# Floor-mounted six-axis handling robot arm

**Who needs it**
- Builders of handling and palletising cells. They bolt the arm into their cell, add their own gripper and guard it themselves.
- It must pick heavy goods, turn them over and set them down all round the arm.

**Load and motion**
- Payload 88 kg; reach 2,236 mm, from turn axis to wrist centre
- Load moment at the wrist: roll and bend 408 N m, twist 206 N m
- Repeatability 0.05 mm

| Axis | Range | Speed |
|---|---|---|
| Turn | ±180° | 170°/s |
| Shoulder | 90° back, 155° forward | 140°/s |
| Elbow | 90° up, 80° down | 160°/s |
| Roll | ±360° | 230°/s |
| Bend | ±125° | 230°/s |
| Twist | ±360° | 350°/s |

- Every axis holds its load when power is cut.
- Hard stops on the first three axes stop the arm at full load, speed and reach.

**Size**
- Mass up to 700 kg
- Base within 550 × 800 mm, plugs fitted

**What it fits**
- Gripper: ISO 9409-1-80-6-M8 face
- Steel floor plate: eight M20 anchors at (±200, ±160) and (±115, ±195) mm from the turn axis; 12 mm dowels at (195, 195) and (−195, −195)
- Separate control cabinet: 200 V three-phase servo supply, 4 kVA mean
- For the gripper, from base to elbow: five 6 mm air lines at 4.9 bar and one 17-core signal line

**Surroundings**
- Indoors, 0 to 45 °C
- IP54; wrist IP67

**Making**
- 1,000 a year
- Our trade is casting and machining. Our lathes are too short for shafts much over half a metre, and we cannot cut bevel gears.

# The design

## What 88 kg does to each axis

**1. Load cases.** The payload weighs 863 N. The wrist moment lets it hang 408 / 863 = 0.47 m beyond the bend axis. With the arm stretched out level:
- Shoulder: 863 × (1.92 + 0.47) = 2,060 N m, plus an estimated 1,900 for the links, so 3,960 N m.
- Elbow: 863 × (1.05 + 0.47) = 1,310 N m, plus an estimated 350, so 1,660 N m.
- Turn: no weight to hold, only inertia. That is 88 × 2.41² = 510 kg m² for a load at the flange, and an estimated 900 in all.

**2. Link lengths.** The shoulder stands 320 mm ahead of the turn axis, the lower arm is 870 mm long, and the forearm runs 1,025 mm forward from 210 mm above the elbow. 320 + 870 + √(210² + 1,025²) = 2,236 mm.

**3. Motors and reducers.** Each axis gets a bought cycloidal reducer whose own main bearings carry the next link. A planetary gearbox with a plain output shaft would need a separate large bearing at every joint. Available torque is 85 % of motor torque times ratio, capped by the reducer's rating.

| Axis | Motor | Ratio | Available | Motor at full speed |
|---|---|---|---|---|
| Turn | 14 N m | 124 | 1,470 N m | 3,500 rpm |
| Shoulder | 28 N m | 171 | 4,070 N m | 3,990 rpm |
| Elbow | 14 N m | 141 | 1,600 N m | 3,760 rpm |
| Roll | 6.2 N m | 82.7 | 412 N m | 3,170 rpm |
| Bend | 6.2 N m | 85.5 | 412 N m | 3,280 rpm |
| Twist | 6.2 N m | 68.4 | 245 N m | 3,990 rpm |

The motors allow 4,500 rpm. The turn's 4,400 N m peak gives 4,400 / 900 = 4.9 rad/s², or 0.6 s to full speed.

**4. No balancer.** A spring or gas balancer would ease the shoulder, but it adds mass and a wearing part. The motor covers the load without it by only 3 %, on estimated link weights, so the choice is firm only once these are worked out.

## Getting past the head, and wires up the middle

**5. One lower arm, on one side.** A fork would put two legs past the head. A single arm swings down beside it, but twists, because the load hangs about 150 mm off its mid-plane, or 0.62 m with the wrist bent sideways. 863 × 0.62 = 535 N m is little for a closed box 241 × 105 mm with 12 mm walls (about 1 MPa).

**6. Turn motor beside the axis.** A motor on the axis would block the shortest way for the cables. Ours stands 125 mm behind it and drives a 78-tooth gear through a 22-tooth pinion. A fixed tube goes up the middle, 61 mm clear inside its bushes. Cables and hoses fill about 43 % of it.

**7. Two outside conduits.** From the head on, everything bound for the elbow runs in two 44 mm sleeves, clamped once on the head, twice on the lower arm and once at the elbow. The free length is 690 mm; the shoulder's swing takes up 620 mm.

## A light wrist and a stiff forearm

**8. Wrist motors behind the elbow.** With the bend and twist motors at the wrist, their stators and rotors alone (3.2 kg each) would add 6.4 × 9.81 × 1.05 = 66 N m to an elbow that has nothing to spare. All three stand behind the gear case. Spur pairs of 30/80, 44/66 and 50/60 teeth, module 1.5, share one centre distance of 82.5 mm.

**9. Shafts inside shafts.** The bend shaft is hollow and the twist shaft runs through it. Overall they are 812 and 889 mm long, too long for our lathes. Each is two lengths, none over 529 mm, pressed together by a ground round and a tight hexagon. The mitre gears at the wrist are bought. No wire goes beyond the elbow housing, so roll and twist can go right round.

**10. A second bearing for the roll.** The elbow's 4,000 N m peak reaches the roll reducer as 4,000 × 895 / 1,221 = 2,900 N m of tilt, with the load at the flange. It bears 1,660. A larger reducer would widen neck and forearm. Instead a steel quill on its fixed carrier holds a roller bearing 100 mm further forward. By estimated stiffness this takes 45 %, or 13 kN, and leaves 1,600 N m.

**11. Iron behind, aluminium ahead.** Base, head, lower arm and elbow housing are ductile iron, for stiffness and for stop lugs that must not crack. Forearm and wrist housing are A356, because iron weighs 2.6 times as much where the elbow pays for it. The forearm's Ø96/76 tube stays under 50 MPa at the elbow's peak.

## Stopping a turn of more than half a circle

**12. A lever that gives way.** A fixed stop cannot allow ±180°, since it has width itself. The head's dog pushes a lever 23° over, onto a cast lug. A crash carries an estimated 4 kJ. The 24 mm S355 lever bends round the lug and is then replaced; a stronger steel would pass more force into the castings. Shoulder and elbow stop on Ø40 urethane buffers.

## Making, at 1,000 a year

- **Large housings:** cored sand castings, 1.5° draft on most walls, 3 to 6 mm of stock on most machined faces, then milled.
- **Motor frames:** sawn from extrusion and bored. One section serves turn, shoulder and elbow.
- **Motor covers:** six an arm, die cast in A380.
- **Gears:** 16MnCr5, turned, hobbed, case hardened.
- **Long shafts:** 42CrMo4, turned, with fits and seal tracks ground.
- **Brackets and guards:** laser-cut sheet, bent where needed; S235 for those 4 and 6 mm thick, DC01 for the thinner ones.
- **Bought:** reducers, stators, rotors, brakes, encoders, mitre gears, bearings, seals and connectors. The base's four electrical connectors differ in size, so none can be crossed.

## Assembly and service

1. Build the six motors on the bench.
2. Fit guide tube, stop lever and buffers to the base. Screw the turn reducer into the head, lower it on and bolt from below.
3. Fit turn motor, shoulder reducer, shoulder motor and lower arm.
4. Fit the elbow with its reducer, then its motor, roll reducer and quill.
5. Slide both shafts into the forearm from its tip, then bolt it on.
6. Fit the wheels in the open gear case, cap the tip, add motor plate and wrist motors.
7. Put the wrist housing over the tip, then fit the bend reducer, the wrist's shafts, the twist reducer, flange, gears and covers.
8. Add brackets, cables and panel; grease, set zeros, run in.

Each motor comes out from outside with its pinion or input gear. Its brake comes out too, and at shoulder and elbow the arm would drop, so the service manual has gripper and load taken off, and the arm slung from a crane or propped, before any motor is unbolted. Each axis has gauge holes for resetting zero.

## Check against the brief

- **Payload 88 kg:** with the load at the flange, met at the elbow (1,400 of 1,600 N m) but not shown at the shoulder, where 3,700 of 4,070 leaves 9 % on estimated link weights. At the full 0.47 m offset, with the arm stretched out level: open. The elbow reducer is 4 % over its rating there, but that rating is for life, and it also bears peaks of 4,000 N m. By the rule for roller bearings, a life spent wholly in that pose would be 1 − (1,600 / 1,660)^(10/3) = 12 % shorter. The motor still holds it (1,680 N m), but its 1 % in hand, like the shoulder's 3 %, rests on estimated link weights. Before release these must be worked out, and the reducer's life too, for which the buyer has yet to give a duty cycle. If either falls short, the joint needs a larger motor or reducer.
- **Reach 2,236 mm:** met.
- **Roll and bend, 408 N m:** open. The reducers are rated for 412, and the wrist's own weight adds about 10 N m, which makes 418. This rating too is for life: 418 N m all the time would cost 1 − (412 / 418)^(10/3) = 5 % of it. The weaker of the two drives, the roll's, gives 0.85 × 6.2 × 82.7 = 436 N m. The wrist's weight must still be checked, and the life worked out on the same cycle; if it is too short, both axes need larger reducers.
- **Twist, 206 N m:** met, 245.
- **Ranges:** met; the first three axes' stops lie 1 to 3° beyond.
- **Speeds:** met, at 3,990 rpm or less for each axis alone. Wrist axes moving together add under 100 rpm, still below 4,500.
- **Repeatability 0.05 mm:** to be tested. No axis has an encoder at its output.
- **Holding without power:** met. Brakes hold 45 × 171 = 7,700 N m at the shoulder against 3,960, 6,300 at the elbow against 1,660, and over 800 at each wrist axis against 418. The turn has a brake too, and no weight to hold.
- **Hard stops:** turn to be tested; shoulder and elbow missed. The payload alone brings ½ × 88 × (2.09 × 2.44)² = 1,140 J and ½ × 88 × (1.22 × 2.79)² = 510 J onto one 12 mm buffer, far more than it can take up, so the dog gets a hard blow. Before release both need dampers of longer stroke, worked out for payload, links, spinning rotor and motor torque together and then crash-tested; the dogs may have to move to keep the ranges. The model still has the urethane buffers, not these dampers.
- **Mass up to 700 kg:** met, 630.
- **Base within 550 × 800 mm:** met, 455 × 708 with plugs.
- **Gripper face and floor pattern:** met, with six M8 on Ø80, and anchor and dowel holes at the places asked.
- **200 V:** met; the fastest motors give back 154 V, or 158 V with the wrist axes moving together. **4 kVA mean:** to be tested.
- **Air and signal lines:** routed as asked; air flow to be tested.
- **0 to 45 °C:** the roller bearing stays tight in the aluminium to about 75 °C; motor heating to be tested.
- **IP54 and IP67:** to be tested.
- **1,000 a year:** to be proved. The large castings still need edges broken by hand.

Weak spots still open:
- The shoulder's 9,800 N m peak, with the arm stretched, would tilt the turn reducer beyond its 8,820 N m. The controller must cap it below 7,000; the model's drive data don't yet. At 7,000 the payload alone gives 7,000 × 2.41 / 2.09 = 8,070 N m of tilt, so the cap must be worked out again with links and head.
- Near the shoulder's rear limit the conduits bend on 80 to 90 mm, so the sleeve there is a wearing part. Its life must be tested and a change interval set.
- The roll bearings have only about 4 % in hand, on estimated stiffnesses. With the load at its full 0.47 m offset they would be about 4 % over, so until the stiffnesses are measured the controller must cap the elbow's peak at 3,400 N m, where the model still has 4,000. At that offset the cap leaves 3,400 × 1,192 / 1,512 × 0.55 = 1,470 N m of tilt, about a tenth below the 1,660 that the reducer bears.
- Neither cap reaches the brakes, which the stop button drops at speed: up to 7,700 N m at the shoulder and 6,300 at the elbow, less what the rotors take up. What this puts on the reducers must be worked out, and weaker brakes fitted if it is too much.

design.py (build123d, millimetres) builds the pieces and their assembly, and ends with product, the parts list, where each made piece names the folder of its shop programs. Its other words: bodies: what moves as one, the first standing still; joins: how the copies of a body hold; joints: a tree, each at 0 in the pose drawn; stops: copies that meet at the end of a range; couples: gears, screws, belts and cables; followers: pushed along until they touch; cables: drawn only; order: each copy with the way it comes from, and how far; show: about six seconds of the product at work; stands: false if it is held, hung or bolted down; mounted: what a wall, door or bench holds; pushed: stays until it is moved on; part_of: the larger machine; yearly: how many are made in a year; spec: the ratings, loads, sizes and flows of such a product; turn: leaves its place by turning; drives: what moves each axis; tools: tool points with their payload; tolerances: datums, sizes and fits that matter, by piece. Part 1 of 5:

FILE: design.py
"""Six-axis handling arm: 88 kg payload, 2236 mm reach."""

import math
from bisect import bisect
from collections import defaultdict
from functools import cache
from itertools import accumulate
from typing import NamedTuple

from build123d import *


# ---------------------------------------------------------------- Axes
SHOULDER_X, SHOULDER_Z = 320, 540
ARM_LENGTH, ELBOW_RISE, FOREARM_LENGTH, FLANGE_X = 870, 210, 1025, 175
SHOULDER_POSE, ELBOW_POSE, BEND_POSE = -19, -15, 77  # about +Y, from arm upright and forearm level

# Each link's frame. Elbow and forearm share one, on the forearm's axis above the elbow's.
FLOOR = Location()
ARM = Pos(SHOULDER_X, 0, SHOULDER_Z) * Rot(0, SHOULDER_POSE, 0)
FORE = ARM * Pos(0, 0, ARM_LENGTH) * Rot(0, ELBOW_POSE, 0) * Pos(0, 0, ELBOW_RISE)
WRIST = FORE * Pos(FOREARM_LENGTH, 0, 0) * Rot(0, BEND_POSE, 0)

# ---------------------------------------------------------------- Shop sizes
STOCK, MOST_STOCK, DRAFT = 3, 6, 1.5  # on castings
LEAD = 0.6  # lead-in chamfer
SLIP, PILOT_PLAY, GLUE_GAP = 0.02, 0.04, 0.05  # play, on the diameter
RING_FIT, LIGHT_PRESS, PRESS, HEAVY_PRESS, SHRINK_FIT, RUBBER_FIT = 0.01, 0.02, 0.03, 0.06, 0.1, 0.3  # interference; ball bearings take the light press in aluminium
LIP_GRIP = 0.022  # a seal's lip is so much smaller than its shaft
SHIM = 0.5  # behind each mitre gear, picked to its marked mounting distance, and under each sleeve, picked to set the backlash
BACKLASH = 0.03  # off each gear's teeth; their flanks are honed after hardening, which has no step
PITCH = {3: 0.5, 4: 0.7, 5: 0.8, 6: 1, 8: 1.25, 10: 1.5, 12: 1.75, 16: 2, 20: 2.5}
CLEARANCE = {3: 3.4, 4: 4.5, 5: 5.5, 6: 6.6, 8: 9, 10: 11, 12: 13.5, 16: 17.5, 20: 22}
COARSE_CLEARANCE = {4: 4.8, 5: 5.8}  # ISO 273 coarse, for extruded holes
HEAD = {3: 5.5, 4: 7, 5: 8.5, 6: 10, 8: 13, 10: 16, 12: 18, 16: 24, 20: 30}  # ISO 4762
HEX_KEY = {3: 2.5, 4: 3, 5: 4, 6: 5, 8: 6, 10: 8, 12: 10, 16: 14, 20: 17}
BUTTON_HEAD = {3: (5.7, 1.65, 2), 5: (9.5, 2.75, 3), 6: (10.5, 3.3, 4)}  # ISO 7380: across, high, key
KEYS = {12: (4, 4, 2.5, 20), 14: (5, 5, 3, 20), 24: (8, 7, 4, 32), 25: (8, 5, 3.1, 20)}  # DIN 6885, by shaft: wide, high, sunk, long; the hollow 25 takes the low key of its part 3
CIRCLIPS = {25: (23.9, 1.2, 1.3, 3)}  # DIN 471, by shaft: groove, thick, groove's width, ring's width
BORE_CLIP, BORE_CLIP_LAND = (29.4, 1.2, 1.3, 2.9), 2.2  # DIN 472 for a 28 bore, sizes as above; the bore left outside its groove
WAVE_WASHERS = {"6201": (26.4, 31.6, 0.4, 1.6), "6204": (39.2, 46.6, 0.6, 2.2)}  # by bearing: inside, outside, thick, fitted height
BEARINGS = {"6001": (12, 28, 8), "6008": (40, 68, 15), "6201": (12, 32, 10), "6203": (17, 40, 12), "6204": (20, 47, 14), "6206": (30, 62, 16),
            "6805": (25, 37, 7), "6812": (60, 78, 10), "6901": (12, 24, 6), "6907": (35, 55, 10)}


# ---------------------------------------------------------------- Planes, named by the way they look
def top(z, x=0, y=0):
    return Plane((x, y, z), (1, 0, 0), (0, 0, 1))


def under(z, x=0, y=0):
    return Plane((x, y, z), (1, 0, 0), (0, 0, -1))


def right(y, x=0, z=0):
    return Plane((x, y, z), (1, 0, 0), (0, -1, 0))


def left(y, x=0, z=0):
    return Plane((x, y, z), (-1, 0, 0), (0, 1, 0))


def front(x, y=0, z=0):
    return Plane((x, y, z), (0, 1, 0), (1, 0, 0))


def back(x, y=0, z=0):
    return Plane((x, y, z), (0, -1, 0), (-1, 0, 0))


def outward(axis, r, angle):
    """Looks away from another plane's normal, r from it, at an angle from that plane's X."""
    way = axis.from_local_coords(polar(1, angle)) - axis.origin
    return Plane(axis.origin + way * r, axis.z_dir, way)


def polar(r, angle):
    return r * math.cos(math.radians(angle)), r * math.sin(math.radians(angle))


def circle_of(count, r, start=None):
    """Evenly spaced points; without a start they straddle the X axis."""
    return [polar(r, (180 / count if start is None else start) + k * 360 / count) for k in range(count)]


def corners(u, v):
    return [(u, v), (-u, v), (-u, -v), (u, -v)]


CENTRE = [(0, 0)]
UPWARD = (Align.CENTER, Align.CENTER, Align.MIN)
DOWNWARD = (Align.CENTER, Align.CENTER, Align.MAX)


# ---------------------------------------------------------------- Sketches
def path(points):
    """Lines and arcs through corners (u, v), or (u, v, radius) where one is rounded."""
    spots, edges = [Vector(p[0], p[1]) for p in points], []
    last = spots[0]
    for before, corner, after, p in zip(spots, spots[1:], spots[2:], points[1:]):
        way_in, way_out = (corner - before).normalized(), (after - corner).normalized()
        cut_back = p[2] * math.tan(math.radians(way_in.get_angle(way_out)) / 2) if len(p) > 2 else 0
        edges.append(Edge.make_line(last, corner - way_in * cut_back))
        last = corner + way_out * cut_back
        if cut_back:
            edges.append(Edge.make_tangent_arc(corner - way_in * cut_back, way_in, last))
    return edges + [Edge.make_line(last, spots[-1])]


def outline(points, plane=Plane.XY):
    """The face inside a closed path; its first corner is sharp."""
    return plane * Face(Wire(path([*points, points[0]])))


def belt(circles, plane=Plane.XY):
    """The face inside a belt laid anticlockwise round circles (u, v, r); a negative radius is a hollow."""
    spans = []
    for (u0, v0, r0), (u1, v1, r1) in zip(circles, circles[1:] + circles[:1]):
        out = Vector(*polar(1, math.degrees(math.atan2(v1 - v0, u1 - u0) - math.acos((r0 - r1) / math.hypot(u1 - u0, v1 - v0)))))
        spans.append((Vector(u0, v0) + out * r0, Vector(u1, v1) + out * r1))
    edges = []
    for (a, b), (c, _) in zip(spans, spans[1:] + spans[:1]):
        edges += [Edge.make_line(a, b), Edge.make_tangent_arc(b, (b - a).normalized(), c)]
    return plane * Face(Wire(edges))


def box_outline(u0, u1, v0, v1, r, plane=Plane.XY):
    return belt([(u1 - r, v1 - r, r), (u0 + r, v1 - r, r), (u0 + r, v0 + r, r), (u1 - r, v0 + r, r)], plane)


def half_tooth(module, teeth, r):
    """Half the angle that a 20 degree involute tooth fills at radius r, in degrees."""
    pitch_r = module * teeth / 2
    involute = lambda at: math.tan(a := math.acos(min(pitch_r * math.cos(math.radians(20)) / at, 1))) - a
    return math.degrees((math.pi * module / 2 - BACKLASH) / (2 * pitch_r) + involute(pitch_r) - involute(r))


def tooth_outline(module, teeth, plane):
    """A spur gear's outline, its teeth drawn on past the blank's rim; one tooth stands on +X."""
    pitch_r = module * teeth / 2
    root, tip = pitch_r - 1.25 * module, pitch_r + 1.1 * module
    foot = max(root, pitch_r * math.cos(math.radians(20)))
    edges = []
    for k in range(teeth):
        at = lambda r, side, n=k: polar(r, n * 360 / teeth + side * half_tooth(module, teeth, r))
        edges += [Edge.make_three_point_arc(at(foot, -1), at(pitch_r, -1), at(tip, -1)), Edge.make_line(at(tip, -1), at(tip, 1)),
                  Edge.make_three_point_arc(at(tip, 1), at(pitch_r, 1), at(foot, 1)), Edge.make_line(at(root, 1), at(root, -1, k + 1))]
        if foot > root:
            edges += [Edge.make_line(at(root, -1), at(foot, -1)), Edge.make_line(at(foot, 1), at(root, 1))]
    return plane * Face(Wire(edges))


def bent_section(line, thickness, radius):
    """The section, in XZ, of sheet that lies to the left of a line of square corners."""
    spots = [Vector(*p) for p in line]
    ways = [(b - a).normalized() for a, b in zip(spots, spots[1:])]
    normals = [Vector(-w.Y, w.X) * thickness for w in ways]
    near, far = [line[0]], [tuple(spots[0] + normals[0])[:2]]
    for k, corner in enumerate(spots[1:-1]):
        turns_left = ways[k].cross(ways[k + 1]).Z > 0
        near.append((corner.X, corner.Y, radius + thickness * turns_left))
        far.append((*tuple(corner + normals[k] + normals[k + 1])[:2], radius + thickness * (not turns_left)))
    return outline([*near, line[-1], tuple(spots[-1] + normals[-1])[:2], *far[::-1]], Plane.XZ)


# ---------------------------------------------------------------- Round pieces
def stepped(rows, bore=False, lead=LEAD):
    """The (r, z) line of an outside or a bore from rows (diameter, from, to), with a lead-in on each free edge."""
    sign, points = -1 if bore else 1, []
    for k, (d, z0, z1) in enumerate(rows):
        steps = [sign * (d - rows[n][0]) / 2 if 0 <= n < len(rows) else 3 * lead for n in (k - 1, k + 1)]
        a, b = (min(lead, round(s / 3, 1)) if d and s > 0.2 else 0 for s in steps)
        points += [(d / 2 - sign * a, z0), (d / 2, z0 + a)] if a else [(d / 2, z0)]
        points += [(d / 2, z1 - b), (d / 2 - sign * b, z1)] if b else [(d / 2, z1)]
    return points


def pilot_for(seat):
    """An h7 pilot in its H7 seat."""
    return seat - PILOT_PLAY


def bored(rows, lead=LEAD):
    return stepped(rows, True, lead)


class Turned(NamedTuple):
    """A round piece along Z: its outside and its bore as (r, z) lines, both rising."""
    outside: list
    inside: list = ()

    def section(self):
        inside = self.inside or [(0, self.outside[0][1]), (0, self.outside[-1][1])]
        while len(inside) > 2 and inside[0][0] == inside[1][0] == 0 == inside[2][0]:
            inside = inside[1:]
        return [*self.outside, *inside[::-1]]


def turn(points, plane=Plane.XY, mode=Mode.ADD):
    """Revolves an (r, z) section about the plane's normal."""
    revolve(plane * outline(points, Plane.XZ), Axis(plane.origin, plane.z_dir), mode=mode)


def tube(outside, inside, z0, z1, mode=Mode.ADD):
    turn([(inside / 2, z0), (outside / 2, z0), (outside / 2, z1), (inside / 2, z1)], mode=mode)


@cache
def revolved(points, plane=Plane.XY):
    with BuildPart() as body:
        turn(points, plane)
    return body.part


# ---------------------------------------------------------------- Cast bodies
def pillow(face, plane, ahead, behind, round_ahead=0, round_behind=0, draft=DRAFT):
    """A face drawn out with draft to both sides of its parting plane, with rounded ends."""
    with BuildPart() as body:
        for way, length, radius in ((plane.z_dir, ahead, round_ahead), (-plane.z_dir, behind, round_behind)):
            if length:
                start = plane * face
                extrude(start if start.normal_at().dot(way) > 0 else -start, length, taper=draft)
                if radius:
                    fillet(body.faces().sort_by(Axis(plane.origin, way))[-1].edges(), radius)
    return body.part


def full_section(x, y0, y1, z0, z1, fullness):
    """A rounded outline across X, widest at z = 0 and drafted from there. Fullness 2 is an ellipse, 6 nearly square."""
    y, half, edges = (y0 + y1) / 2, (y1 - y0) / 2, []
    for high in (z1, z0):
        lean = math.tan(math.radians(2 * DRAFT)) * abs(high)
        turns = [k * math.pi / 400 for k in range(401)]
        rise = [abs(math.sin(t)) ** (2 / fullness) if 0 < k < 400 else 0 for k, t in enumerate(turns)]
        fine = [Vector(x, y + (half - lean * r) * math.copysign(abs(math.cos(t)) ** (2 / fullness), math.cos(t)), high * r) for t, r in zip(turns, rise)]
        run = [0, *accumulate((b - a).length for a, b in zip(fine, fine[1:]))]
        spots = [(bisect(run, s := run[-1] * k / 16) - 1, s) for k in range(1, 16)]
        points = [fine[0], *(fine[i] + (fine[i + 1] - fine[i]) * ((s - run[i]) / (run[i + 1] - run[i])) for i, s in spots), fine[-1]]
        ways = [Vector(0, -lean, way * high).normalized() * (run[-1] / 16) for way in (1, -1)]
        edges.append(Edge.make_spline(points, ways, parameters=list(range(17)), scale=False))
    return Wire(edges)


def flowing(rows, plane=Plane.XY):
    """A smooth solid through rows (x, y0, y1, z0, z1, fullness) of the plane's axes."""
    return Solid.make_loft([plane * full_section(*row) for row in rows])


class Dog(NamedTuple):
    """A cast dog that carries an end stop's buffer. seat: the buffer's foot; angle: the way it faces, from +X toward +Z;
    circles: the dog's outline, along and across that way; span: from and to in y."""
    seat: tuple
    angle: float
    circles: list
    span: tuple

    @property
    def facing(self):
        u, v = polar(1, self.angle)
        return Vector(u, 0, v)

    @property
    def plane(self):
        return Plane(self.seat, z_dir=self.facing - Vector(0, math.tan(math.radians(DRAFT)), 0))

    def body(self):
        (x, y, z), (y0, y1) = self.seat, self.span
        root = Vector(x, y0, z) + self.facing * (y0 - y) * math.tan(math.radians(DRAFT))
        return pillow(belt(self.circles), Plane(root, self.facing, (0, -1, 0)), y0 - y1, 0, 2)


# ---------------------------------------------------------------- Machined features; each plane looks at the tool
class Seat(NamedTuple):
    """A round recess, or with no depth a faced ring. core: what is open before; over: stock above the plane; cored: cast near its shape."""
    name: str
    plane: Plane
    d: float
    depth: float
    core: float = 0
    over: float = 0
    cored: bool = False
    lead: float = LEAD
    points: list = CENTRE

    def cut(self):
        r, lead = self.d / 2, self.lead if self.depth else 0
        mouth = [(r, -lead), (r + lead, 0), (0, 0)] if lead else [(r, self.over), (0, self.over)]
        with Locations(self.plane), Locations(*self.points):
            add(revolved(((0, -self.depth), (r, -self.depth), *mouth)), mode=Mode.SUBTRACT)


def faced(name, plane, d, core=0, over=MOST_STOCK, points=CENTRE):
    return Seat(name, plane, d, 0, core, over, points=points)


class Flat(NamedTuple):
    """Takes off what stands above a rectangle of the plane."""
    name: str
    plane: Plane
    width: float
    height: float
    over: float = MOST_STOCK
    corner: float = 9
    points: list = CENTRE

    def cut(self):
        for u, v in self.points:
            extrude(box_outline(u - self.width / 2, u + self.width / 2, v - self.height / 2, v + self.height / 2, self.corner, self.plane),
                    self.over, self.plane.z_dir, mode=Mode.SUBTRACT)


class Holes(NamedTuple):
    """Drilled, tapped or reamed holes. head: a counterbore's diameter and depth; screw: the size that passes or screws in; point: the drill's, where it counts."""
    name: str
    plane: Plane
    points: list
    d: float
    depth: float
    kind: str = "drill"
    through: bool = True
    head: tuple = (0, 0)
    pitch: float = 0
    screw: int = 0
    point: float = 0

    @property
    def drilled(self):
        """Diameter and full depth of the drilled hole."""
        below = 0 if self.through else 2 * self.pitch if self.kind == "tap" else 0.6 * (self.kind == "ream")
        return {"drill": self.d, "tap": round(self.d - self.pitch + 0.01, 1), "ream": round(self.d - 0.2, 1)}[self.kind], self.depth + below

    def cut(self):
        sizes = sorted({(self.d, self.depth), self.head, self.drilled if not self.through else (0, 0)} - {(0, 0)})
        line = [(0, -sizes[0][1] - self.point * sizes[0][0])]
        for (d, depth), (_, next_depth) in zip(sizes, [*sizes[1:], (0, 0)]):
            line += [(d / 2, -depth), (d / 2, -next_depth)]
        with Locations(self.plane), Locations(*self.points):
            add(revolved((*line, (0, 0))), mode=Mode.SUBTRACT)


def clear(name, plane, points, screw, depth, sunk=0):
    return Holes(name, plane, points, CLEARANCE[screw], depth, head=(HEAD[screw] + 1, sunk) if sunk else (0, 0), screw=screw)


def tapped(name, plane, points, screw, depth, through=False, pitch=0):
    return Holes(name, plane, points, screw, depth, "tap", through, pitch=pitch or PITCH[screw], screw=screw)


def reamed(name, plane, points, d, depth, through=False):
    return Holes(name, plane, points, d, depth, "ream", through)


def zero_hole(plane):
    """Each axis has one on either side of its seam; at the axis' zero a two-pin gauge enters both."""
    return reamed("zero hole", plane, CENTRE, 6, 8)


class Keyseat(NamedTuple):
    """The slot for a shaft's parallel key, on +X."""
    shaft: int
    middle: float

    def cut(self):
        wide, _, sunk, long = KEYS[self.shaft]
        with Locations(front(self.shaft / 2 - sunk, 0, self.middle)):
            add(key_shape(wide, sunk + 1, long + 0.1), mode=Mode.SUBTRACT)


class Keyway(NamedTuple):
    """The broached slot in a hub, on +X."""
    shaft: int
    z0: float
    z1: float

    @property
    def reach(self):
        _, high, sunk, _ = KEYS[self.shaft]
        return self.shaft / 2 + high - sunk + 0.2

    def cut(self):
        with Locations((self.reach / 2, 0, self.z0)):
            Box(self.reach, KEYS[self.shaft][0], self.z1 - self.z0, align=UPWARD, mode=Mode.SUBTRACT)


class Driving(NamedTuple):
    """A flat on +X that drives a hub: its distance from the axis, and where it runs."""
    distance: float
    z0: float
    z1: float

    def cut(self):
        with Locations((self.distance + 5, 0, self.z0)):
            Box(10, 40, self.z1 - self.z0, align=UPWARD, mode=Mode.SUBTRACT)

    def fill(self, bore):
        """The matching land in a hub's bore."""
        half = math.sqrt((bore / 2) ** 2 - self.distance ** 2)
        with Locations(((self.distance + bore / 2 + 0.2) / 2, 0, self.z0)):
            Box(bore / 2 + 0.2 - self.distance, 2 * half + 0.2, self.z1 - self.z0, align=UPWARD)


class Hexagon(NamedTuple):
    """A pressed hexagon joint with flats on +-X: milled on a shaft's end, or broached as its socket."""
    across: float
    z0: float
    z1: float
    socket: bool = False

    def cut(self):
        with BuildSketch(top(self.z0), mode=Mode.PRIVATE) as waste:
            if not self.socket:
                Circle(self.across)
            RegularPolygon(self.across / 2, 6, major_radius=False, rotation=30, mode=Mode.ADD if self.socket else Mode.SUBTRACT)
        extrude(top(self.z0) * waste.sketch_local, self.z1 - self.z0, (0, 0, 1), mode=Mode.SUBTRACT)


class Groove(NamedTuple):
    """A circlip's groove; the ring's thrust face is at z and it lies on the side given."""
    shaft: int
    z: float
    side: int

    def cut(self):
        d, _, wide, _ = CIRCLIPS[self.shaft]
        tube(self.shaft + 2, d, *sorted((self.z, self.z + self.side * wide)), Mode.SUBTRACT)


class BoreGroove(NamedTuple):
    """A bore circlip's groove; the ring bears on the plane, which looks out of the bore."""
    plane: Plane

    def cut(self):
        d, _, wide, _ = BORE_CLIP
        turn([(0, -wide), (d / 2, -wide), (d / 2, 0), (0, 0)], self.plane, Mode.SUBTRACT)


class Teeth(NamedTuple):
    module: float
    count: int
    z0: float
    z1: float

    @property
    def tip(self):
        return self.module * (self.count + 2)

    @property
    def radius(self):
        return self.module * self.count / 2

    def cut(self):
        waste = Face(Wire.make_circle(self.tip, top(self.z0)), [tooth_outline(self.module, self.count, top(self.z0)).outer_wire()])
        extrude(waste, self.z1 - self.z0, (0, 0, 1), mode=Mode.SUBTRACT)


def machine(features):
    for feature in features:
        feature.cut()


@cache
def key_shape(wide, high, long):
    with BuildPart() as key:
        with BuildSketch():
            SlotOverall(long, wide, rotation=90)
        extrude(amount=high)
    return key.part


# ================================================================ Reducers
# Each is drawn as case, carrier and input, without its pins, discs, cranks and seals
class Reducer(NamedTuple):
    """A cycloidal unit along Z, its carrier's face at z = 0. A ring of screws is (count, radius, size)."""
    name: str
    ratio: float
    torque: int
    tilt: int  # the moment that its main bearings take
    length: float
    spigot: float  # on the carrier's face
    carrier: float
    bore: float
    case: tuple  # rows: body, flange, pilot
    carrier_screws: tuple
    case_screws: tuple
    input: tuple  # rows
    dowels: tuple  # in the carrier's face, along X
    grams: tuple  # case, carrier, input

    @property
    def flange(self):
        return self.case[1]

    @property
    def pilot(self):
        return self.case[2]

    @property
    def carrier_ring(self):
        """The twist unit leaves room for the tool flange's dowels, and the bend unit for the forearm's bore."""
        count, r, _ = self.carrier_screws
        if self.name == "Bend":
            return [polar(r, side * (90 + 25 * (k - 2))) for side in (1, -1) for k in range(count // 2)]
        return corners(*polar(r, 30)) if self.name == "Twist" else circle_of(count, r)

    @property
    def case_ring(self):
        """The twist unit has no screws beside the wrist's cheek."""
        count, r, _ = self.case_screws
        return [p for p in circle_of(count, r, 0) if abs(p[1]) > 1] if self.name == "Twist" else circle_of(count, r)


SPIGOT_HEIGHT, UNIT_GAP, O_RING_CORD, O_RING_GROOVE = 4, 0.1, 2, (1.6, 2.7)
TURN_UNIT = Reducer("Turn", 34.86, 1960, 8820, 100, 110, 250, 94, ((300, 12, 43), (340, 43, 73), (300, 73, 96)), (12, 100, 16), (16, 159, 10),
                    ((94, 30, 101), (130, 101, 113), (90, 113, 118)), (75,), (21000, 31000, 2100))
SHOULDER_UNIT = Reducer("Shoulder", 171, 4900, 11000, 125, 120, 230, 46, ((284, 12, 65), (325, 65, 95), (278, 95, 120)), (12, 95, 16), (16, 152, 12),
                        ((44, 34, 143),), (75,), (21000, 34500, 1100))
ELBOW_UNIT = Reducer("Elbow", 141, 1600, 4000, 92, 70, 168, 42, ((202, 10, 45), (238, 45, 69), (178, 69, 88)), (14, 60, 12), (20, 109, 8),
                     ((40, 24, 103),), (44,), (8400, 13000, 600))
ROLL_UNIT = Reducer("Roll", 31, 412, 1660, 60, 72, 106, 40, ((148, 4, 16), (156, 16, 34), (118, 34, 58)), (8, 44, 8), (8, 68, 8),
                    ((60 - SLIP, -102, -96), (60 + RING_FIT, -96, -82), (40, -82, 58)), (44,), (2300, 3100, 800))
BEND_UNIT = Reducer("Bend", 57, 412, 1660, 60, 54, 106, 30, ((124, 4, 16), (156, 16, 34), (118, 34, 58)), (10, 44, 8), (8, 70, 8),
                    ((16 + PRESS, -22, -5), (30, -5, 50)), (-44, 44), (2300, 3500, 300))
TWIST_UNIT = Reducer("Twist", 57, 245, 784, 53, 40, 94, 20, ((106, 3, 17), (136, 17, 33), (105, 33, 47)), (4, 36, 10), (12, 59.5, 6),
                     ((20, 12, 52.5), (10 + LIGHT_PRESS, 52.5, 63.5)), (29,), (1300, 2300, 120))
REDUCERS = (TURN_UNIT, SHOULDER_UNIT, ELBOW_UNIT, ROLL_UNIT, BEND_UNIT, TWIST_UNIT)
CARRIER_DOWEL, TURN_INPUT_BORE, ROLL_INPUT_BORE, ROLL_INPUT_SEAT = (8, 16), 78, 32, 13
DIAMOND_LAND, DIAMOND_WAIST, DIAMOND_UNDERCUT = 1.6, 5, (7.4, 1)  # the pilot centres a carrier, so its dowel is relieved along the radius and only clocks it
CENTRE_GEAR_SCREWS, ROLL_WHEEL_SCREWS = circle_of(6, 55), circle_of(6, 25.5)
# These units' input gears come loose and have no bearing: a draw bolt of this length clamps each against its motor shaft's shoulder, and it goes in with the motor.
DRAW_BOLTS = {SHOULDER_UNIT: 80, ELBOW_UNIT: 50}
QUILL_PILOT, QUILL_SCREWS = 60, circle_of(8, 42, 0)  # on the front of the roll unit's carrier


def carrier_holes(unit):
    """The roll and bend units are bolted on through their carriers."""
    size = unit.carrier_screws[2]
    if unit in (ROLL_UNIT, BEND_UNIT):
        return clear("carrier screws", top(unit.length), unit.carrier_ring, size, unit.length, sunk=14 if unit is ROLL_UNIT else 13)
    return tapped("carrier threads", under(0), unit.carrier_ring, size, 2 * size + 2)


def quill_threads():
    return tapped("quill threads", top(ROLL_UNIT.length), QUILL_SCREWS, 8, 20)


def draw_bolt_hole(unit):
    _, start, end = unit.input[0]
    return clear("draw bolt", under(start), CENTRE, MAIN_MOTOR.end_screw, end - start)


def dowel_holes(unit, plane, side=1):
    """In the link that a carrier is bolted to; side: -1 if the plane's X runs against the reducer's."""
    return reamed("carrier's dowels", plane, [(side * u, 0) for u in unit.dowels], CARRIER_DOWEL[0] - LIGHT_PRESS, CARRIER_DOWEL[1] / 2)


def case_holes(unit):
    size, (_, z0, z1) = unit.case_screws[2], unit.flange
    if unit in (SHOULDER_UNIT, ROLL_UNIT):
        return tapped("case threads", top(z1), unit.case_ring, size, z1 - z0 + 2)
    if unit is BEND_UNIT:
        return clear("case screws", top(z1), unit.case_ring, size, z1 - z0)
    return clear("case screws", under(z0), unit.case_ring, size, z1 - z0, sunk=9 * (unit is ELBOW_UNIT))


def input_holes(unit):
    if unit is TURN_UNIT:
        return [tapped("gear threads", top(unit.input[1][2]), CENTRE_GEAR_SCREWS, 8, 12, through=True)]
    return [tapped("wheel threads", under(unit.input[0][1]), ROLL_WHEEL_SCREWS, 5, 12)] if unit is ROLL_UNIT else []


def o_ring_seat(unit):
    """Diameter and place of the case's O-ring."""
    d, z0, z1 = unit.case[0] if unit is BEND_UNIT else unit.pilot
    return d, (z0 + z1) / 2


@cache
def make_reducer_case(unit):
    start, end = unit.case[0][1], unit.pilot[2]
    rows = [(pilot_for(d), z0, z1) for d, z0, z1 in unit.case]
    d, z = o_ring_seat(unit)
    with BuildPart() as case:
        turn(Turned(stepped(rows), bored([(unit.carrier + UNIT_GAP, start, end)])).section())
        tube(unit.carrier + 8 + UNIT_GAP, 0, unit.flange[1] + 2 - UNIT_GAP / 2, unit.flange[2] - 2 + UNIT_GAP / 2, Mode.SUBTRACT)  # main bearings' track
        tube(d + 2, d - 2 * O_RING_GROOVE[0], z - O_RING_GROOVE[1] / 2, z + O_RING_GROOVE[1] / 2, Mode.SUBTRACT)
        case_holes(unit).cut()
    return case.part


@cache
def make_reducer_carrier(unit):
    with BuildPart() as carrier:
        turn(Turned(stepped([(pilot_for(unit.spigot), -SPIGOT_HEIGHT, 0), (unit.carrier, 0, unit.length)]),
                    bored([(unit.bore + UNIT_GAP, -SPIGOT_HEIGHT, unit.length)])).section())
        tube(unit.carrier + 8, unit.carrier - 1, unit.flange[1] + 2, unit.flange[2] - 2)  # main bearings
        if unit not in DRAW_BOLTS:
            tube(unit.bore + 6 + UNIT_GAP, 0, 32 - UNIT_GAP / 2, 40 + UNIT_GAP / 2, Mode.SUBTRACT)  # input bearing's track
        if unit is ROLL_UNIT:
            machine([Seat("quill's pilot", top(unit.length), QUILL_PILOT, SPIGOT_HEIGHT + 1), quill_threads()])
        machine([carrier_holes(unit), dowel_holes(unit, under(0))._replace(d=CARRIER_DOWEL[0] + SLIP, depth=CARRIER_DOWEL[1] / 2 + 1)])
    return carrier.part


@cache
def make_reducer_input(unit):
    start, end = unit.input[0][1], unit.input[-1][2]
    with BuildPart() as shaft:
        turn(Turned(stepped(unit.input)).section())
        if unit not in DRAW_BOLTS:
            tube(unit.bore + 6, unit.bore - 1, 32, 40)  # input bearing
        if unit is TURN_UNIT:
            tube(TURN_INPUT_BORE, 0, start, end, Mode.SUBTRACT)
        elif unit is ROLL_UNIT:
            turn([(0, start), *bored([(BEARINGS["6805"][1] + SLIP, start, start + ROLL_INPUT_SEAT), (ROLL_INPUT_BORE, start + ROLL_INPUT_SEAT, end)]), (0, end)], mode=Mode.SUBTRACT)
        elif unit in DRAW_BOLTS:
            deep = MAIN_MOTOR.reach + 1
            machine([Seat("motor shaft's bore", top(end), MAIN_MOTOR.shaft, deep, lead=0.3), Keyway(MAIN_MOTOR.shaft, end - deep, end), draw_bolt_hole(unit)])
        else:
            (Driving(BEND_GEAR_FLAT, *unit.input[0][1:]) if unit is BEND_UNIT else Driving(SMALL_MITRE_FLAT, *unit.input[1][1:])).cut()
        machine(input_holes(unit))
    return shaft.part


@cache
def make_o_ring(unit):
    with BuildPart() as ring:
        Torus((o_ring_seat(unit)[0] - O_RING_GROOVE[0]) / 2, O_RING_CORD / 2)
    return ring.part


# ================================================================ Servo motors
class Motor(NamedTuple):
    """A servo along Z: its flange's face at z = 0, its shaft toward -Z, its sockets toward +X."""
    name: str
    family: str
    watts: int
    torque: float
    side: float
    flange: float
    pilot: tuple  # diameter, height
    bolts: tuple  # radius, size
    ties: tuple  # radius, size, length; they clamp shield and frame to the flange
    cover_screws: tuple  # radius, length; of the ties' size
    stator: tuple  # outside, inside, end winding
    stack: float
    shaft: int
    reach: float  # of the shaft's end
    end_screw: int
    rotor_bore: float
    bearings: tuple
    seal: tuple
    brake: tuple  # diameter, length, bore, screws' radius, their size, their length, depth of its driving flat
    cover: tuple  # flange, body's diameter, shoulder, dome's diameter, height, sockets' face
    box: tuple  # the cover's wiring box: width, height, and the places (y, z) of the encoder's and the power socket
    lead: tuple  # x, y and diameter of the stator lead's hole
    power: tuple  # the socket's thread, its amperes, its cable's diameter

    @property
    def inner_face(self):
        return self.flange + MOTOR_SPIGOT

    @property
    def stack_from(self):
        return self.inner_face + 2 + self.stator[2]

    @property
    def stack_to(self):
        return self.stack_from + self.stack

    @property
    def frame_end(self):
        return self.stack_to + self.stator[2] + 2 + MOTOR_SPIGOT

    @property
    def shield(self):
        return BEARINGS[self.bearings[1]][2]

    @property
    def rear_bearing(self):
        """It slides in the shield, ahead of a wave washer."""
        return self.frame_end - MOTOR_SPIGOT - WAVE_WASHERS[self.bearings[1]][3]

    @property
    def shield_end(self):
        return self.frame_end + self.shield

    @property
    def shoulder(self):
        return -self.pilot[1] - 1

    @property
    def key_at(self):
        return self.shoulder - self.reach / 2 - 1

    @property
    def bolt_ring(self):
        return circle_of(4, self.bolts[0])

    @property
    def tie_ring(self):
        return [polar(self.ties[0], a) for a in TIE_ANGLES]

    @property
    def cover_ring(self):
        return circle_of(4, self.cover_screws[0])

    @property
    def brake_ring(self):
        return circle_of(3, self.brake[3])


MOTOR_SPIGOT, STATOR_LEDGE, AIR_GAP, SEAL_WIDTH, COVER_WALL = 3, 4, 0.7, 5, 4
SEAL_LEDGE, TIE_ANGLES = 4, (60, 120, 240, 300)  # the ledge, on the diameter, keeps the seal off the bearing's inner ring
COVER_RIB_ANGLES, COVER_RIB = range(60, 301, 20), (3.6, 9)  # cooling ribs on the large motors' covers: wide, high
ENCODER_D, ENCODER_LENGTH, ENCODER_BORE, ENCODER_SCREWS = 44, 20, 8, [(0, 17), (0, -17)]
ENCODER_THREAD, USER_THREAD, SOCKET_PITCH, TOP_RPM = 16, 20, 1.5, 4500
DOG_SCREW = (6, 12, 3, (4, 3))  # size, length, key, and its point's diameter and length
# The motors are tooth-wound, with a wide rotor: their rated torque asks under 16 kPa of the air gap, which a shut motor gives without a fan.
MAIN_MOTOR = Motor("Main", "Main", 2900, 14, 150, 14, (100, 6), (87.5, 12), (69.5, 5, 110), (69.5, 16), (130, 96, 7), 64, 24, 45, 8, 32, ("6206", "6204"), (30, 47),
                   (100, 32, 18, 42, 5, 45, 2.5), (8, 128, 48, 78, 74, 70), (80, 79, (-24, 50), (13, 54)), (47, -28, 12), (36, 120, 12))
SHOULDER_MOTOR = MAIN_MOTOR._replace(name="Shoulder", watts=4400, torque=28, stack=134, ties=(69.5, 5, 180), power=(36, 120, 16))
WRIST_MOTOR = Motor("Wrist", "Wrist", 1300, 6.2, 100, 12, (80, 3), (57.5, 8), (46, 4, 125), (45.5, 12), (84, 56, 6), 86, 14, 30, 5, 22, ("6203", "6201"), (17, 30),
                    (66, 28, 11, 27, 4, 35, 1.5), (5, 83, 38, 62, 58, 48), (38, 88, (0, 38), (0, 71)), (36, -10, 7), (20, 30, 9))
MOTORS = (MAIN_MOTOR, SHOULDER_MOTOR, WRIST_MOTOR)


def motor_flange_turning(m):
    (_, seat, wide), seal_back = BEARINGS[m.bearings[0]], SEAL_WIDTH - m.pilot[1]
    return Turned(stepped([(pilot_for(m.pilot[0]), -m.pilot[1], 0), (1.5 * m.side, 0, m.flange), (m.stator[0] - STATOR_LEDGE - PILOT_PLAY, m.flange, m.inner_face)]),
                  bored([(m.seal[1], -m.pilot[1], seal_back), (m.seal[1] - SEAL_LEDGE, seal_back, m.inner_face - wide), (seat - LIGHT_PRESS, m.inner_face - wide, m.inner_face)], 0.4))


def motor_flange_holes(m):
    return [clear("mounting holes", top(m.flange), m.bolt_ring, m.bolts[1], m.flange), tapped("tie threads", top(m.flange), m.tie_ring, m.ties[1], m.flange, through=True)]


def motor_flange(m):
    with BuildPart() as flange:
        turn(motor_flange_turning(m).section())
        with BuildSketch(top(-m.pilot[1])):
            RectangleRounded(m.side, m.side, m.side * 0.08)
        extrude(amount=m.inner_face + m.pilot[1], mode=Mode.INTERSECT)
        machine(motor_flange_holes(m))
    return flange.part


def motor_frame_section(m):
    """The extrusion: corners cut back for the mounting screws, cooling flutes, and holes for the ties."""
    notch = m.bolt_ring[0][0] - HEAD[m.bolts[1]] / 2 - 2
    with BuildSketch() as section:
        Rectangle(m.side, m.side)
        with Locations(*corners(notch + m.side / 2, notch + m.side / 2)):
            RectangleRounded(m.side, m.side, HEAD[m.bolts[1]] / 2 + 2, mode=Mode.SUBTRACT)
        with PolarLocations(m.side / 2, 4), GridLocations(1, m.side / 9, 1, 5):
            Circle(m.side / 50, mode=Mode.SUBTRACT)
        with Locations(*m.tie_ring):
            Circle(COARSE_CLEARANCE[m.ties[1]] / 2, mode=Mode.SUBTRACT)
    return section.face()


def motor_frame_bore(m):
    """From the frame's front: a ledge for the stator, then its seat."""
    ledge = m.stack_from - m.flange
    return bored([(m.stator[0] - STATOR_LEDGE, 0, ledge), (m.stator[0], ledge, m.frame_end - m.flange)], 0.4)


def stator_screw(m):
    """For the dog screw that keys the shrunk-in stator against turning."""
    wall = (m.side - m.stator[0]) / 2
    return tapped("stator screw's thread", front(m.side / 2, 0, m.stack_from - m.flange + m.stack / 2), CENTRE, DOG_SCREW[0], wall + 1, through=True)


def motor_frame(m):
    length = m.frame_end - m.flange
    with BuildPart() as frame:
        extrude(motor_frame_section(m), length, (0, 0, 1))
        turn([(0, 0), *motor_frame_bore(m), (0, length)], mode=Mode.SUBTRACT)
        stator_screw(m).cut()
    return frame.part


def motor_shield_turning(m):
    _, seat, wide = BEARINGS[m.bearings[1]]
    return Turned(stepped([(m.stator[0] - PILOT_PLAY, -MOTOR_SPIGOT, 0), (m.side - 1, 0, m.shield)], lead=0.4),
                  bored([(seat + SLIP, -MOTOR_SPIGOT, wide - MOTOR_SPIGOT), (seat - 8, wide - MOTOR_SPIGOT, m.shield)]))


def motor_shield_holes(m):
    face, whole = top(m.shield), m.shield + MOTOR_SPIGOT
    return [clear("tie holes", face, m.tie_ring, m.ties[1], m.shield), tapped("brake threads", face, m.brake_ring, m.brake[4], whole, through=True),
            Holes("stator lead's hole", face, [m.lead[:2]], m.lead[2], whole), tapped("cover threads", face, m.cover_ring, m.ties[1], m.shield, through=True)]


def motor_shield(m):
    with BuildPart() as shield:
        turn(motor_shield_turning(m).section())
        machine(motor_shield_holes(m))
    return shield.part


def motor_shaft_turning(m):
    (front_d, front_outside, _), (rear_d, _, rear_wide) = (BEARINGS[b] for b in m.bearings)
    rear, brake_end = m.rear_bearing, m.shield_end + m.brake[1] - 2
    return Turned(stepped([(m.shaft - SLIP, m.shoulder - m.reach, m.shoulder), (front_d + RING_FIT, m.shoulder, m.inner_face), (front_d + 6, m.inner_face, m.inner_face + 4),
                           (m.rotor_bore + 3, m.inner_face + 4, m.stack_from), (m.rotor_bore - GLUE_GAP, m.stack_from, m.stack_to), (rear_d + 5, m.stack_to, rear),
                           (rear_d + RING_FIT, rear, rear + rear_wide), (m.brake[2], rear + rear_wide, brake_end), (ENCODER_BORE, brake_end, brake_end + ENCODER_LENGTH - 2)], lead=0.4))


def brake_flat(m, z0):
    return Driving(m.brake[2] / 2 - m.brake[6], z0 + 2, z0 + m.brake[1] - 2)


def motor_shaft_features(m):
    return [Keyseat(m.shaft, m.key_at), brake_flat(m, m.shield_end), tapped("end thread", under(m.shoulder - m.reach), CENTRE, m.end_screw, 2.5 * m.end_screw)]


def motor_shaft(m):
    with BuildPart() as shaft:
        turn(motor_shaft_turning(m).section())
        machine(motor_shaft_features(m))
    return shaft.part


@cache
def motor_cover_body(m, wall=0):
    """The cover's outside; with a wall, the room inside it."""
    flange, body, shoulder, dome, height, face = m.cover
    lean = math.tan(math.radians(DRAFT))
    r, dome_r, z1, z2 = body / 2 - wall, dome / 2 - wall, shoulder - wall, height - wall
    foot = [(r, 0)] if wall else [(m.side / 2 - 0.5, 0), (m.side / 2 - 0.5 - lean * flange, flange), (r, flange)]
    with BuildPart() as cover:
        turn([(0, 0), *foot, (r - lean * z1, z1, 5.5 - wall), (dome_r, z1, 1.5 + wall / 4), (dome_r - lean * (z2 - z1), z2, 8 - wall), (0, z2)])
        box = box_outline(wall, face + 2.5 - 2 * wall, wall - m.box[0] / 2, m.box[0] / 2 - wall, 8 - wall)
        add(pillow(box, Plane.XY, m.box[1] - wall, 0, 1.5, draft=1))
        if not wall:
            half = HEAD[m.ties[1]] / 2 + 0.3
            notch = pillow(box_outline(m.ties[0] - half, m.side, -half, half, half - 1), Plane.XY, flange, 0, draft=-1)  # the cover lifts off past the ties' heads
            add([Rot(0, 0, a) * notch for a in TIE_ANGLES], mode=Mode.SUBTRACT)
        if not wall and m.family == "Main":
            rib = pillow(box_outline(dome_r - 3, r - 8, -COVER_RIB[0] / 2, COVER_RIB[0] / 2, 1.2), top(z1 - 1), COVER_RIB[1] + 1, 0, draft=2)
            add([Rot(0, 0, a) * rib for a in COVER_RIB_ANGLES])
    return cover.part


def motor_cover_features(m):
    (flange, *_, face), (width, height, encoder_at, power_at) = m.cover, m.box
    socket = lambda name, at, size: tapped(name, front(face, *at), CENTRE, size, 9, through=True, pitch=SOCKET_PITCH)
    return [clear("cover screws", top(flange), m.cover_ring, m.ties[1], flange), Flat("sockets' face", front(face, 0, height / 2), width + 38, height + 30, 5),
            socket("power socket's thread", power_at, m.power[0]), socket("encoder socket's thread", encoder_at, ENCODER_THREAD)]


def motor_cover(m):
    with BuildPart() as cover:
        add(motor_cover_body(m))
        add(motor_cover_body(m, COVER_WALL), mode=Mode.SUBTRACT)
        machine(motor_cover_features(m))
    return cover.part


def make_main_motor_flange():
    return motor_flange(MAIN_MOTOR)


def make_wrist_motor_flange():
    return motor_flange(WRIST_MOTOR)


def make_main_motor_frame():
    return motor_frame(MAIN_MOTOR)


def make_shoulder_motor_frame():
    return motor_frame(SHOULDER_MOTOR)


def make_wrist_motor_frame():
    return motor_frame(WRIST_MOTOR)


def make_main_motor_shield():
    return motor_shield(MAIN_MOTOR)


def make_wrist_motor_shield():
    return motor_shield(WRIST_MOTOR)


def make_main_motor_shaft():
    return motor_shaft(MAIN_MOTOR)


def make_shoulder_motor_shaft():
    return motor_shaft(SHOULDER_MOTOR)


def make_wrist_motor_shaft():
    return motor_shaft(WRIST_MOTOR)


def make_main_motor_cover():
    return motor_cover(MAIN_MOTOR)


def make_wrist_motor_cover():
    return motor_cover(WRIST_MOTOR)


def make_stator(m):
    outside, inside, _ = m.stator
    with BuildPart() as stator:
        turn(Turned(stepped([(outside + SHRINK_FIT, 0, m.stack)]), bored([(inside, 0, m.stack)], 0)).section())
        Holes("dog's hole", front(outside / 2 + 1, 0, m.stack / 2), CENTRE, DOG_SCREW[3][0] + SLIP, DOG_SCREW[3][1] + 1.5).cut()
    return stator.part


def make_windings(m):
    """One end's turns, potted; they are one winding with the stator and the other end's."""
    outside, inside, high = m.stator
    with BuildPart() as windings:
        turn([(inside / 2 + 1, 0), (outside / 2 - 3, 0), (outside / 2 - 3, high, 2), (inside / 2 + 1, high, 2)])
    return windings.part


def make_rotor(m):
    with BuildPart() as rotor:
        tube(m.stator[1] - 2 * AIR_GAP, m.rotor_bore, 0, m.stack)
    return rotor.part


def brake_hub_section(m, gap=0):
    d, length, bore, screws, *_ = m.brake
    hub, disc = bore / 2 + 4 + gap, screws - 6 + gap
    return [(bore / 2, 2), (hub, 2), (hub, 7 - gap), (disc, 7 - gap), (disc, 11 + gap), (hub, 11 + gap), (hub, length - 2), (bore / 2, length - 2)]


def brake_holes(m):
    return [clear("brake screws", top(m.brake[1]), m.brake_ring, m.brake[4], m.brake[1]), tapped("encoder threads", top(m.brake[1]), ENCODER_SCREWS, 3, 7)]


def make_brake_body(m):
    d, length, bore, *_ = m.brake
    with BuildPart() as body:
        turn(Turned(stepped([(d, 0, length)]), bored([(bore + 8.4, 0, length)], 0)).section())
        turn(brake_hub_section(m, 0.2), mode=Mode.SUBTRACT)
        machine(brake_holes(m))
    return body.part


def make_brake_disc(m):
    with BuildPart() as disc:
        turn(brake_hub_section(m))
        flat = brake_flat(m, 0)
        flat._replace(distance=flat.distance + SLIP).fill(m.brake[2])
    return disc.part


ENCODER_HOLES = clear("encoder screws", top(ENCODER_LENGTH), ENCODER_SCREWS, 3, ENCODER_LENGTH)


def make_encoder_body():
    with BuildPart() as body:
        turn(Turned(stepped([(ENCODER_D, 0, ENCODER_LENGTH)]), bored([(13.2, 0, 7.8), (28.4, 7.8, 10.2), (13.2, 10.2, 17), (0, 17, ENCODER_LENGTH)], 0)).section())
        ENCODER_HOLES.cut()
    return body.part


def make_encoder_disc():
    with BuildPart() as disc:
        turn(Turned(stepped([(13, 1, 8), (28, 8, 10), (13, 10, 15)], lead=0), bored([(ENCODER_BORE, 1, 15)], 0)).section())
    return disc.part


SOCKET_TAIL, SOCKET_COLLAR, SOCKET_NOSE, PLUG_LENGTH = 12, 3, 9, 34


def make_socket(thread):
    """A keyed round socket; its collar bears on z = 0."""
    with BuildPart() as socket:
        turn(Turned(stepped([(thread - 6, -SOCKET_TAIL, -7), (thread, -7, 0), (thread + 4, 0, SOCKET_COLLAR), (thread - 2, SOCKET_COLLAR, SOCKET_COLLAR + SOCKET_NOSE)])).section())
    return socket.part


def make_plug(thread):
    """Its plug, with the coupling nut's face at z = 0."""
    with BuildPart() as plug:
        turn(Turned(stepped([(thread + 4, 0, 14), (thread, 14, 26), (thread - 5, 26, PLUG_LENGTH)]), bored([(thread - 2, 0, SOCKET_NOSE + 0.5), (0, SOCKET_NOSE + 0.5, PLUG_LENGTH)], 0)).section())
    return plug.part


def make_socket_cap(thread):
    """Screws onto a socket that is not in use."""
    with BuildPart() as cap:
        turn(Turned(stepped([(thread + 2, 0, SOCKET_NOSE + 3)]), bored([(thread - 2, 0, SOCKET_NOSE + 0.5), (0, SOCKET_NOSE + 0.5, SOCKET_NOSE + 3)], 0)).section())
    return cap.part


# ================================================================ Standard parts
@cache
def make_screw(size, length):
    with BuildPart() as screw:
        turn(Turned(stepped([(size, -length, 0), (HEAD[size], 0, size)], lead=min(size / 10, 0.6))).section())
        with BuildSketch(top(size)):
            RegularPolygon(HEX_KEY[size] / 2, 6, major_radius=False)
        extrude(amount=-0.55 * size, mode=Mode.SUBTRACT)
    return screw.part


@cache
def make_button_screw(size, length):
    across, high, key = BUTTON_HEAD[size]
    with BuildPart() as screw:
        turn([(0, -length), (size / 2 - 0.4, -length), (size / 2, 0.4 - length), (size / 2, 0), (across / 2, 0), (across / 2, high / 5), (across * 0.36, high, high / 2), (0, high)])
        with BuildSketch(top(high)):
            RegularPolygon(key / 2, 6, major_radius=False)
        extrude(amount=-0.6 * high, mode=Mode.SUBTRACT)
    return screw.part


@cache
def make_ring(inside, outside, length):
    """Washers, spacers, shims, needle cups and dowels."""
    with BuildPart() as ring:
        turn(Turned(stepped([(outside, 0, length)], lead=0.3 * (length > 4)), bored([(inside, 0, length)], 0.3 * (length > 2 and outside - inside > 2))).section())
    return ring.part


def make_diamond_dowel():
    """Its round half is pressed in; the other bears only on two lands, at +-Y."""
    d, length = CARRIER_DOWEL
    land_y = math.sqrt(d ** 2 - DIAMOND_LAND ** 2) / 2
    with BuildPart() as dowel:
        add(make_ring(0, d, length))
        with BuildSketch(top(length / 2)):
            with PolarLocations(0, 2):
                add(outline([(DIAMOND_LAND / 2, land_y), (DIAMOND_WAIST / 2, 0), (DIAMOND_LAND / 2, -land_y), (d, -land_y), (d, land_y)]))
        extrude(amount=length / 2, dir=(0, 0, 1), mode=Mode.SUBTRACT)
        tube(2 * d, DIAMOND_UNDERCUT[0], length / 2, length / 2 + DIAMOND_UNDERCUT[1], Mode.SUBTRACT)
    return dowel.part


@cache
def make_bearing_ring(number, inner):
    # Balls, cage and seals are drawn as part of the outer ring
    bore, outside, wide = BEARINGS[number]
    land, track, play = bore + 0.32 * (outside - bore), bore + 0.2 * (outside - bore), 0.03
    with BuildPart() as ring:
        if inner:
            add(make_ring(bore, land, wide))
            tube(outside, track, wide / 4, 3 * wide / 4, Mode.SUBTRACT)
        else:
            add(make_ring(land + 2 * play, outside, wide))
            tube(land + 1, track + 2 * play, wide / 4 + play, 3 * wide / 4 - play)
    return ring.part


@cache
def make_lip_seal(shaft, outside, wide):
    """Its open side, toward +Z, faces the grease."""
    lip, rim = round(shaft * (1 - LIP_GRIP), 1) / 2, (outside + RUBBER_FIT) / 2
    with BuildPart() as seal:
        turn([(lip, 0), (rim, 0), (rim, wide), (rim - 1.5, wide), (rim - 1.5, 1.5), (lip + 2, 1.5), (lip + 2, wide - 1), (lip, wide - 1)])
    return seal.part


@cache
def make_cap(outside, wide):
    """A pressed cup, closed at z = 0."""
    r = outside / 2
    with BuildPart() as cap:
        turn([(0, 0), (r, 0, 1.5), (r, wide), (r - 1.5, wide), (r - 1.5, 1.5), (0, 1.5)])
    return cap.part


def make_key(shaft):
    wide, high, _, long = KEYS[shaft]
    return key_shape(wide, high, long)


def make_circlip(shaft):
    groove, thick, _, wide = CIRCLIPS[shaft]
    with BuildPart() as clip:
        with BuildSketch():
            with Locations((0.2 * wide, 0)):
                Circle(groove / 2 + 0.8 * wide)
            lugs = [polar(groove / 2 + 0.75 * wide, 180 + side * math.degrees(2.8 * wide / (groove + wide))) for side in (-1, 1)]
            with Locations(*lugs):
                Circle(0.8 * wide)
                Circle(wide / 3, mode=Mode.SUBTRACT)
            Circle(groove / 2, mode=Mode.SUBTRACT)
            Rectangle(shaft, 1.4 * wide, align=(Align.MAX, Align.CENTER), mode=Mode.SUBTRACT)
        extrude(amount=thick)
    return clip.part


def make_bore_circlip():
    groove, thick, _, wide = BORE_CLIP
    lugs = [polar(groove / 2 - 2.8, -90 + side * 23) for side in (-1, 1)]
    with BuildPart() as clip:
        with BuildSketch():
            Circle(groove / 2)
            with Locations((0, -0.2 * wide)):
                Circle(groove / 2 - 0.8 * wide, mode=Mode.SUBTRACT)
            with Locations(*lugs):
                Circle(2)
                Circle(1, mode=Mode.SUBTRACT)
            Rectangle(5.4, groove, align=(Align.CENTER, Align.MAX), mode=Mode.SUBTRACT)
        extrude(amount=thick)
    return clip.part


def make_wave_washer(number):
    inside, outside, thick, high = WAVE_WASHERS[number]
    wave = lambda d: Edge.make_spline([(*polar(d / 2, a), (high - thick) * (1 + math.cos(math.radians(3 * a))) / 2) for a in range(0, 360, 10)], periodic=True)
    with BuildPart() as washer:
        extrude(Face.make_surface_from_curves(wave(inside), wave(outside)), thick, (0, 0, 1))
    return washer.part


@cache
def make_nut(size, across, high):
    with BuildPart() as nut:
        with BuildSketch():
            RegularPolygon(across / 2, 6, major_radius=False)
            Circle(size / 2, mode=Mode.SUBTRACT)
        extrude(amount=high)
    return nut.part

@cache
def make_set_screw(size, length, key, dog=None):
    """Headless, its top at z = 0. dog: its point's diameter and length."""
    rows = [(dog[0], -length, dog[1] - length), (size, dog[1] - length, 0)] if dog else [(size, -length, 0)]
    with BuildPart() as screw:
        turn(Turned(stepped(rows, lead=0.4)).section())
        with BuildSketch():
            RegularPolygon(key / 2, 6, major_radius=False)
        extrude(amount=-4, mode=Mode.SUBTRACT)
    return screw.part


def make_cone_screw():
    """Headless, its top at z = 0, with a 90 degree point."""
    size, length, key, flat = CONE_SCREW
    with BuildPart() as screw:
        turn([(0, -length), (flat / 2, -length), (size / 2, (size - flat) / 2 - length), (size / 2, -0.4), (size / 2 - 0.4, 0), (0, 0)])
        with BuildSketch():
            RegularPolygon(key / 2, 6, major_radius=False)
        extrude(amount=-3.5, mode=Mode.SUBTRACT)
    return screw.part


EARTH_SCREW, EARTH_WASHER, EARTH_SPRING, TERMINAL_THICKNESS, TERMINAL_END = 6, (6.4, 12, 1.6), (6.1, 11.8, 1.6), 1, (26.5, 0, 2.8)


def make_ring_terminal():
    """Its wire leaves along +X."""
    with BuildPart() as terminal:
        with BuildSketch():
            Circle(6)
            Rectangle(15, 4.8, align=(Align.MIN, Align.CENTER))
            Circle(3.2, mode=Mode.SUBTRACT)
        extrude(amount=TERMINAL_THICKNESS)
        turn([(0, -13.5), (3.35, -13.5), (3.35, 0), (0, 0)], front(*TERMINAL_END))
    return terminal.part


def make_anchor_bolt():
    # Its end in the floor plate is left off
    return make_screw(20, ANCHOR_GRIP)


PLUG_THREAD, PLUG_DEPTH, DRAIN_PLUG = 10, 8, (16, 10, 8)


def make_grease_plug():
    return make_set_screw(PLUG_THREAD, PLUG_DEPTH, 5)


def grease_port(plane, points, depth, sunk=0):
    return tapped("grease ports", plane, points, PLUG_THREAD, depth, through=True, pitch=1)._replace(head=(PLUG_THREAD + 3, sunk) if sunk else (0, 0))


# The end stops lie 1 to 3 degrees past the controller's ranges
BUFFER_D, BUFFER_HEIGHT, BUFFER_STUD = 40, 12, (10, 10)
LEVER_BUFFER_HOLE = 10
LEVER_BUFFER = (20, 6, (LEVER_BUFFER_HOLE + RUBBER_FIT, 12))  # sizes as above; its stem is pressed in


def buffer_thread(plane):
    return tapped("buffer thread", plane, CENTRE, BUFFER_STUD[0], BUFFER_STUD[1] + 2)


# ================================================================ Base
FOOT_HALF, FOOT_HEIGHT, FOOT_PAD_R, FOOT_CORNER_R = 227.5, 30, 30, 45
ANCHORS = corners(200, 160) + corners(115, 195)
ANCHOR_SEAT, ANCHOR_WASHER, BASE_DOWELS = (40, 2), (21, 37, 3), [(195, 195), (-195, -195)]
ANCHOR_GRIP = FOOT_HEIGHT - ANCHOR_SEAT[1] + ANCHOR_WASHER[2]
BARREL_FOOT_R, BARREL_TOP_R, BASE_WALL, DECK_Z, DECK = 203, 188, 17, 220, 28
RIB_WIDTH, RIB_FOOT_R, RIB_TOP_R = 14, 226, 192
BOX_END, BOX_HALF, BOX_TOP, BOX_WALL = -380, 115, 212, 13
BOX_MOUTH = (92, 28, 188)  # half width, from, to
PANEL_Z, PANEL_SCREWS = 108, [(u, v) for u in (-103, 103) for v in (-88, 0, 88)]
GUIDE_TUBE_D, GUIDE_TUBE_BORE, GUIDE_TUBE_SEAT, GUIDE_TUBE_COLLAR = 75, 66, 80, (88, DECK_Z - 10)
EARTH_X = -68  # on the bare face under the deck
TURN_ZERO_ANGLE, DRAIN_Z = 105, DECK_Z - 12
# The head's dog pushes a lever over until it meets a buffer on a cast lug, so that the head turns a little more than half round each way.
# The buffer takes a knock at teaching speed. A crash at full speed, load and reach (3.9 kJ) bends the lever round the lug's nose, and it is then replaced
LEVER_X, LEVER_Z, LEVER_LENGTH, LEVER_HUB_R, LEVER_TIP_R, LEVER_THICKNESS, LEVER_SWING = -338, BOX_TOP + 1, 126, 33, 11, 24, 23
LEVER_TOP, LEVER_FLOAT, LEVER_SEAT, LEVER_JOURNAL, LEVER_HEAD = LEVER_Z + LEVER_THICKNESS, 0.4, (34, 33), 36, (44, 4)
LUG_OUTLINE, LUG_BUFFER_AT = [(10, 6, 6), (62, 22, 22), (70, 44, 8), (18, 58, 8)], 40  # along the swung lever's flank, and out from the lug's face


def lug_plane(side, z):
    """X runs along the face of the lug on that side, from abreast of the pivot."""
    angle = side * (LEVER_SWING - math.degrees(math.asin((LEVER_HUB_R - LEVER_TIP_R) / LEVER_LENGTH)))
    x, y = polar(LEVER_HUB_R + LEVER_BUFFER[1], angle + side * 90)
    return Plane((LEVER_X + x, y, z), (*polar(1, angle), 0), (0, 0, 1))


def stop_lug(side):
    root = BOX_TOP - 4
    lean = (LEVER_Z + LEVER_THICKNESS / 2 - root) * math.tan(math.radians(DRAFT))
    return pillow(belt([(u, side * (v - lean), r) for u, v, r in LUG_OUTLINE][::side]), lug_plane(side, root), LEVER_TOP - root, 0)


def lug_buffer_hole(side):
    """It goes right through, since the other lug bars a drill from the lever's side."""
    face, (_, v, r) = lug_plane(side, LEVER_Z + LEVER_THICKNESS / 2), LUG_OUTLINE[-1]
    seat = Plane(face.from_local_coords((LUG_BUFFER_AT, 0, 0)), z_dir=face.y_dir * -side + Vector(0, 0, math.tan(math.radians(DRAFT))))
    return Holes("buffer's hole", seat, CENTRE, LEVER_BUFFER_HOLE, v + r)


@cache
def base_body():
    pad, corner = FOOT_HALF - FOOT_PAD_R, FOOT_HALF - FOOT_CORNER_R
    quarter = [(pad, ANCHORS[0][1], FOOT_PAD_R), (corner, corner, FOOT_CORNER_R), (ANCHORS[4][0], pad, FOOT_PAD_R)]
    mirrored = lambda su, sv: [(su * u, sv * v, r) for u, v, r in quarter][::su * sv]
    foot = belt([(606, 0, -400), *mirrored(1, 1), (0, 411, -200), *mirrored(-1, 1), (-606, 0, -400), *mirrored(-1, -1), (0, -411, -200), *mirrored(1, -1)])
    with BuildPart() as base:
        add(pillow(foot, top(-STOCK), FOOT_HEIGHT + STOCK, 0, 4))
        turn([(0, 0), (BARREL_FOOT_R + 1.5, 0), (BARREL_TOP_R, DECK_Z + STOCK), (0, DECK_Z + STOCK)])
        with PolarLocations(0, 4, 45):
            add(pillow(box_outline(100, RIB_FOOT_R, -RIB_WIDTH / 2 - 4, RIB_WIDTH / 2 + 4, 10), top(FOOT_HEIGHT - 5), DECK_Z - FOOT_HEIGHT - 5, 0)
                & revolved(((0, 0), (RIB_FOOT_R - 2, 0), (RIB_TOP_R + 4, DECK_Z - 30, 20), (RIB_TOP_R - 12, DECK_Z - 12), (0, DECK_Z - 12))))
        add(pillow(box_outline(BOX_END - MOST_STOCK, -100, -BOX_HALF - 3, BOX_HALF + 3, 8), top(-STOCK), BOX_TOP + STOCK, 0, 4, draft=1.1))
        turn([(0, -4), (LEVER_HUB_R - 2, -4), (LEVER_HUB_R - 3, STOCK), (0, STOCK)], top(LEVER_Z, LEVER_X))
        add([stop_lug(side) for side in (1, -1)])
    return base.part
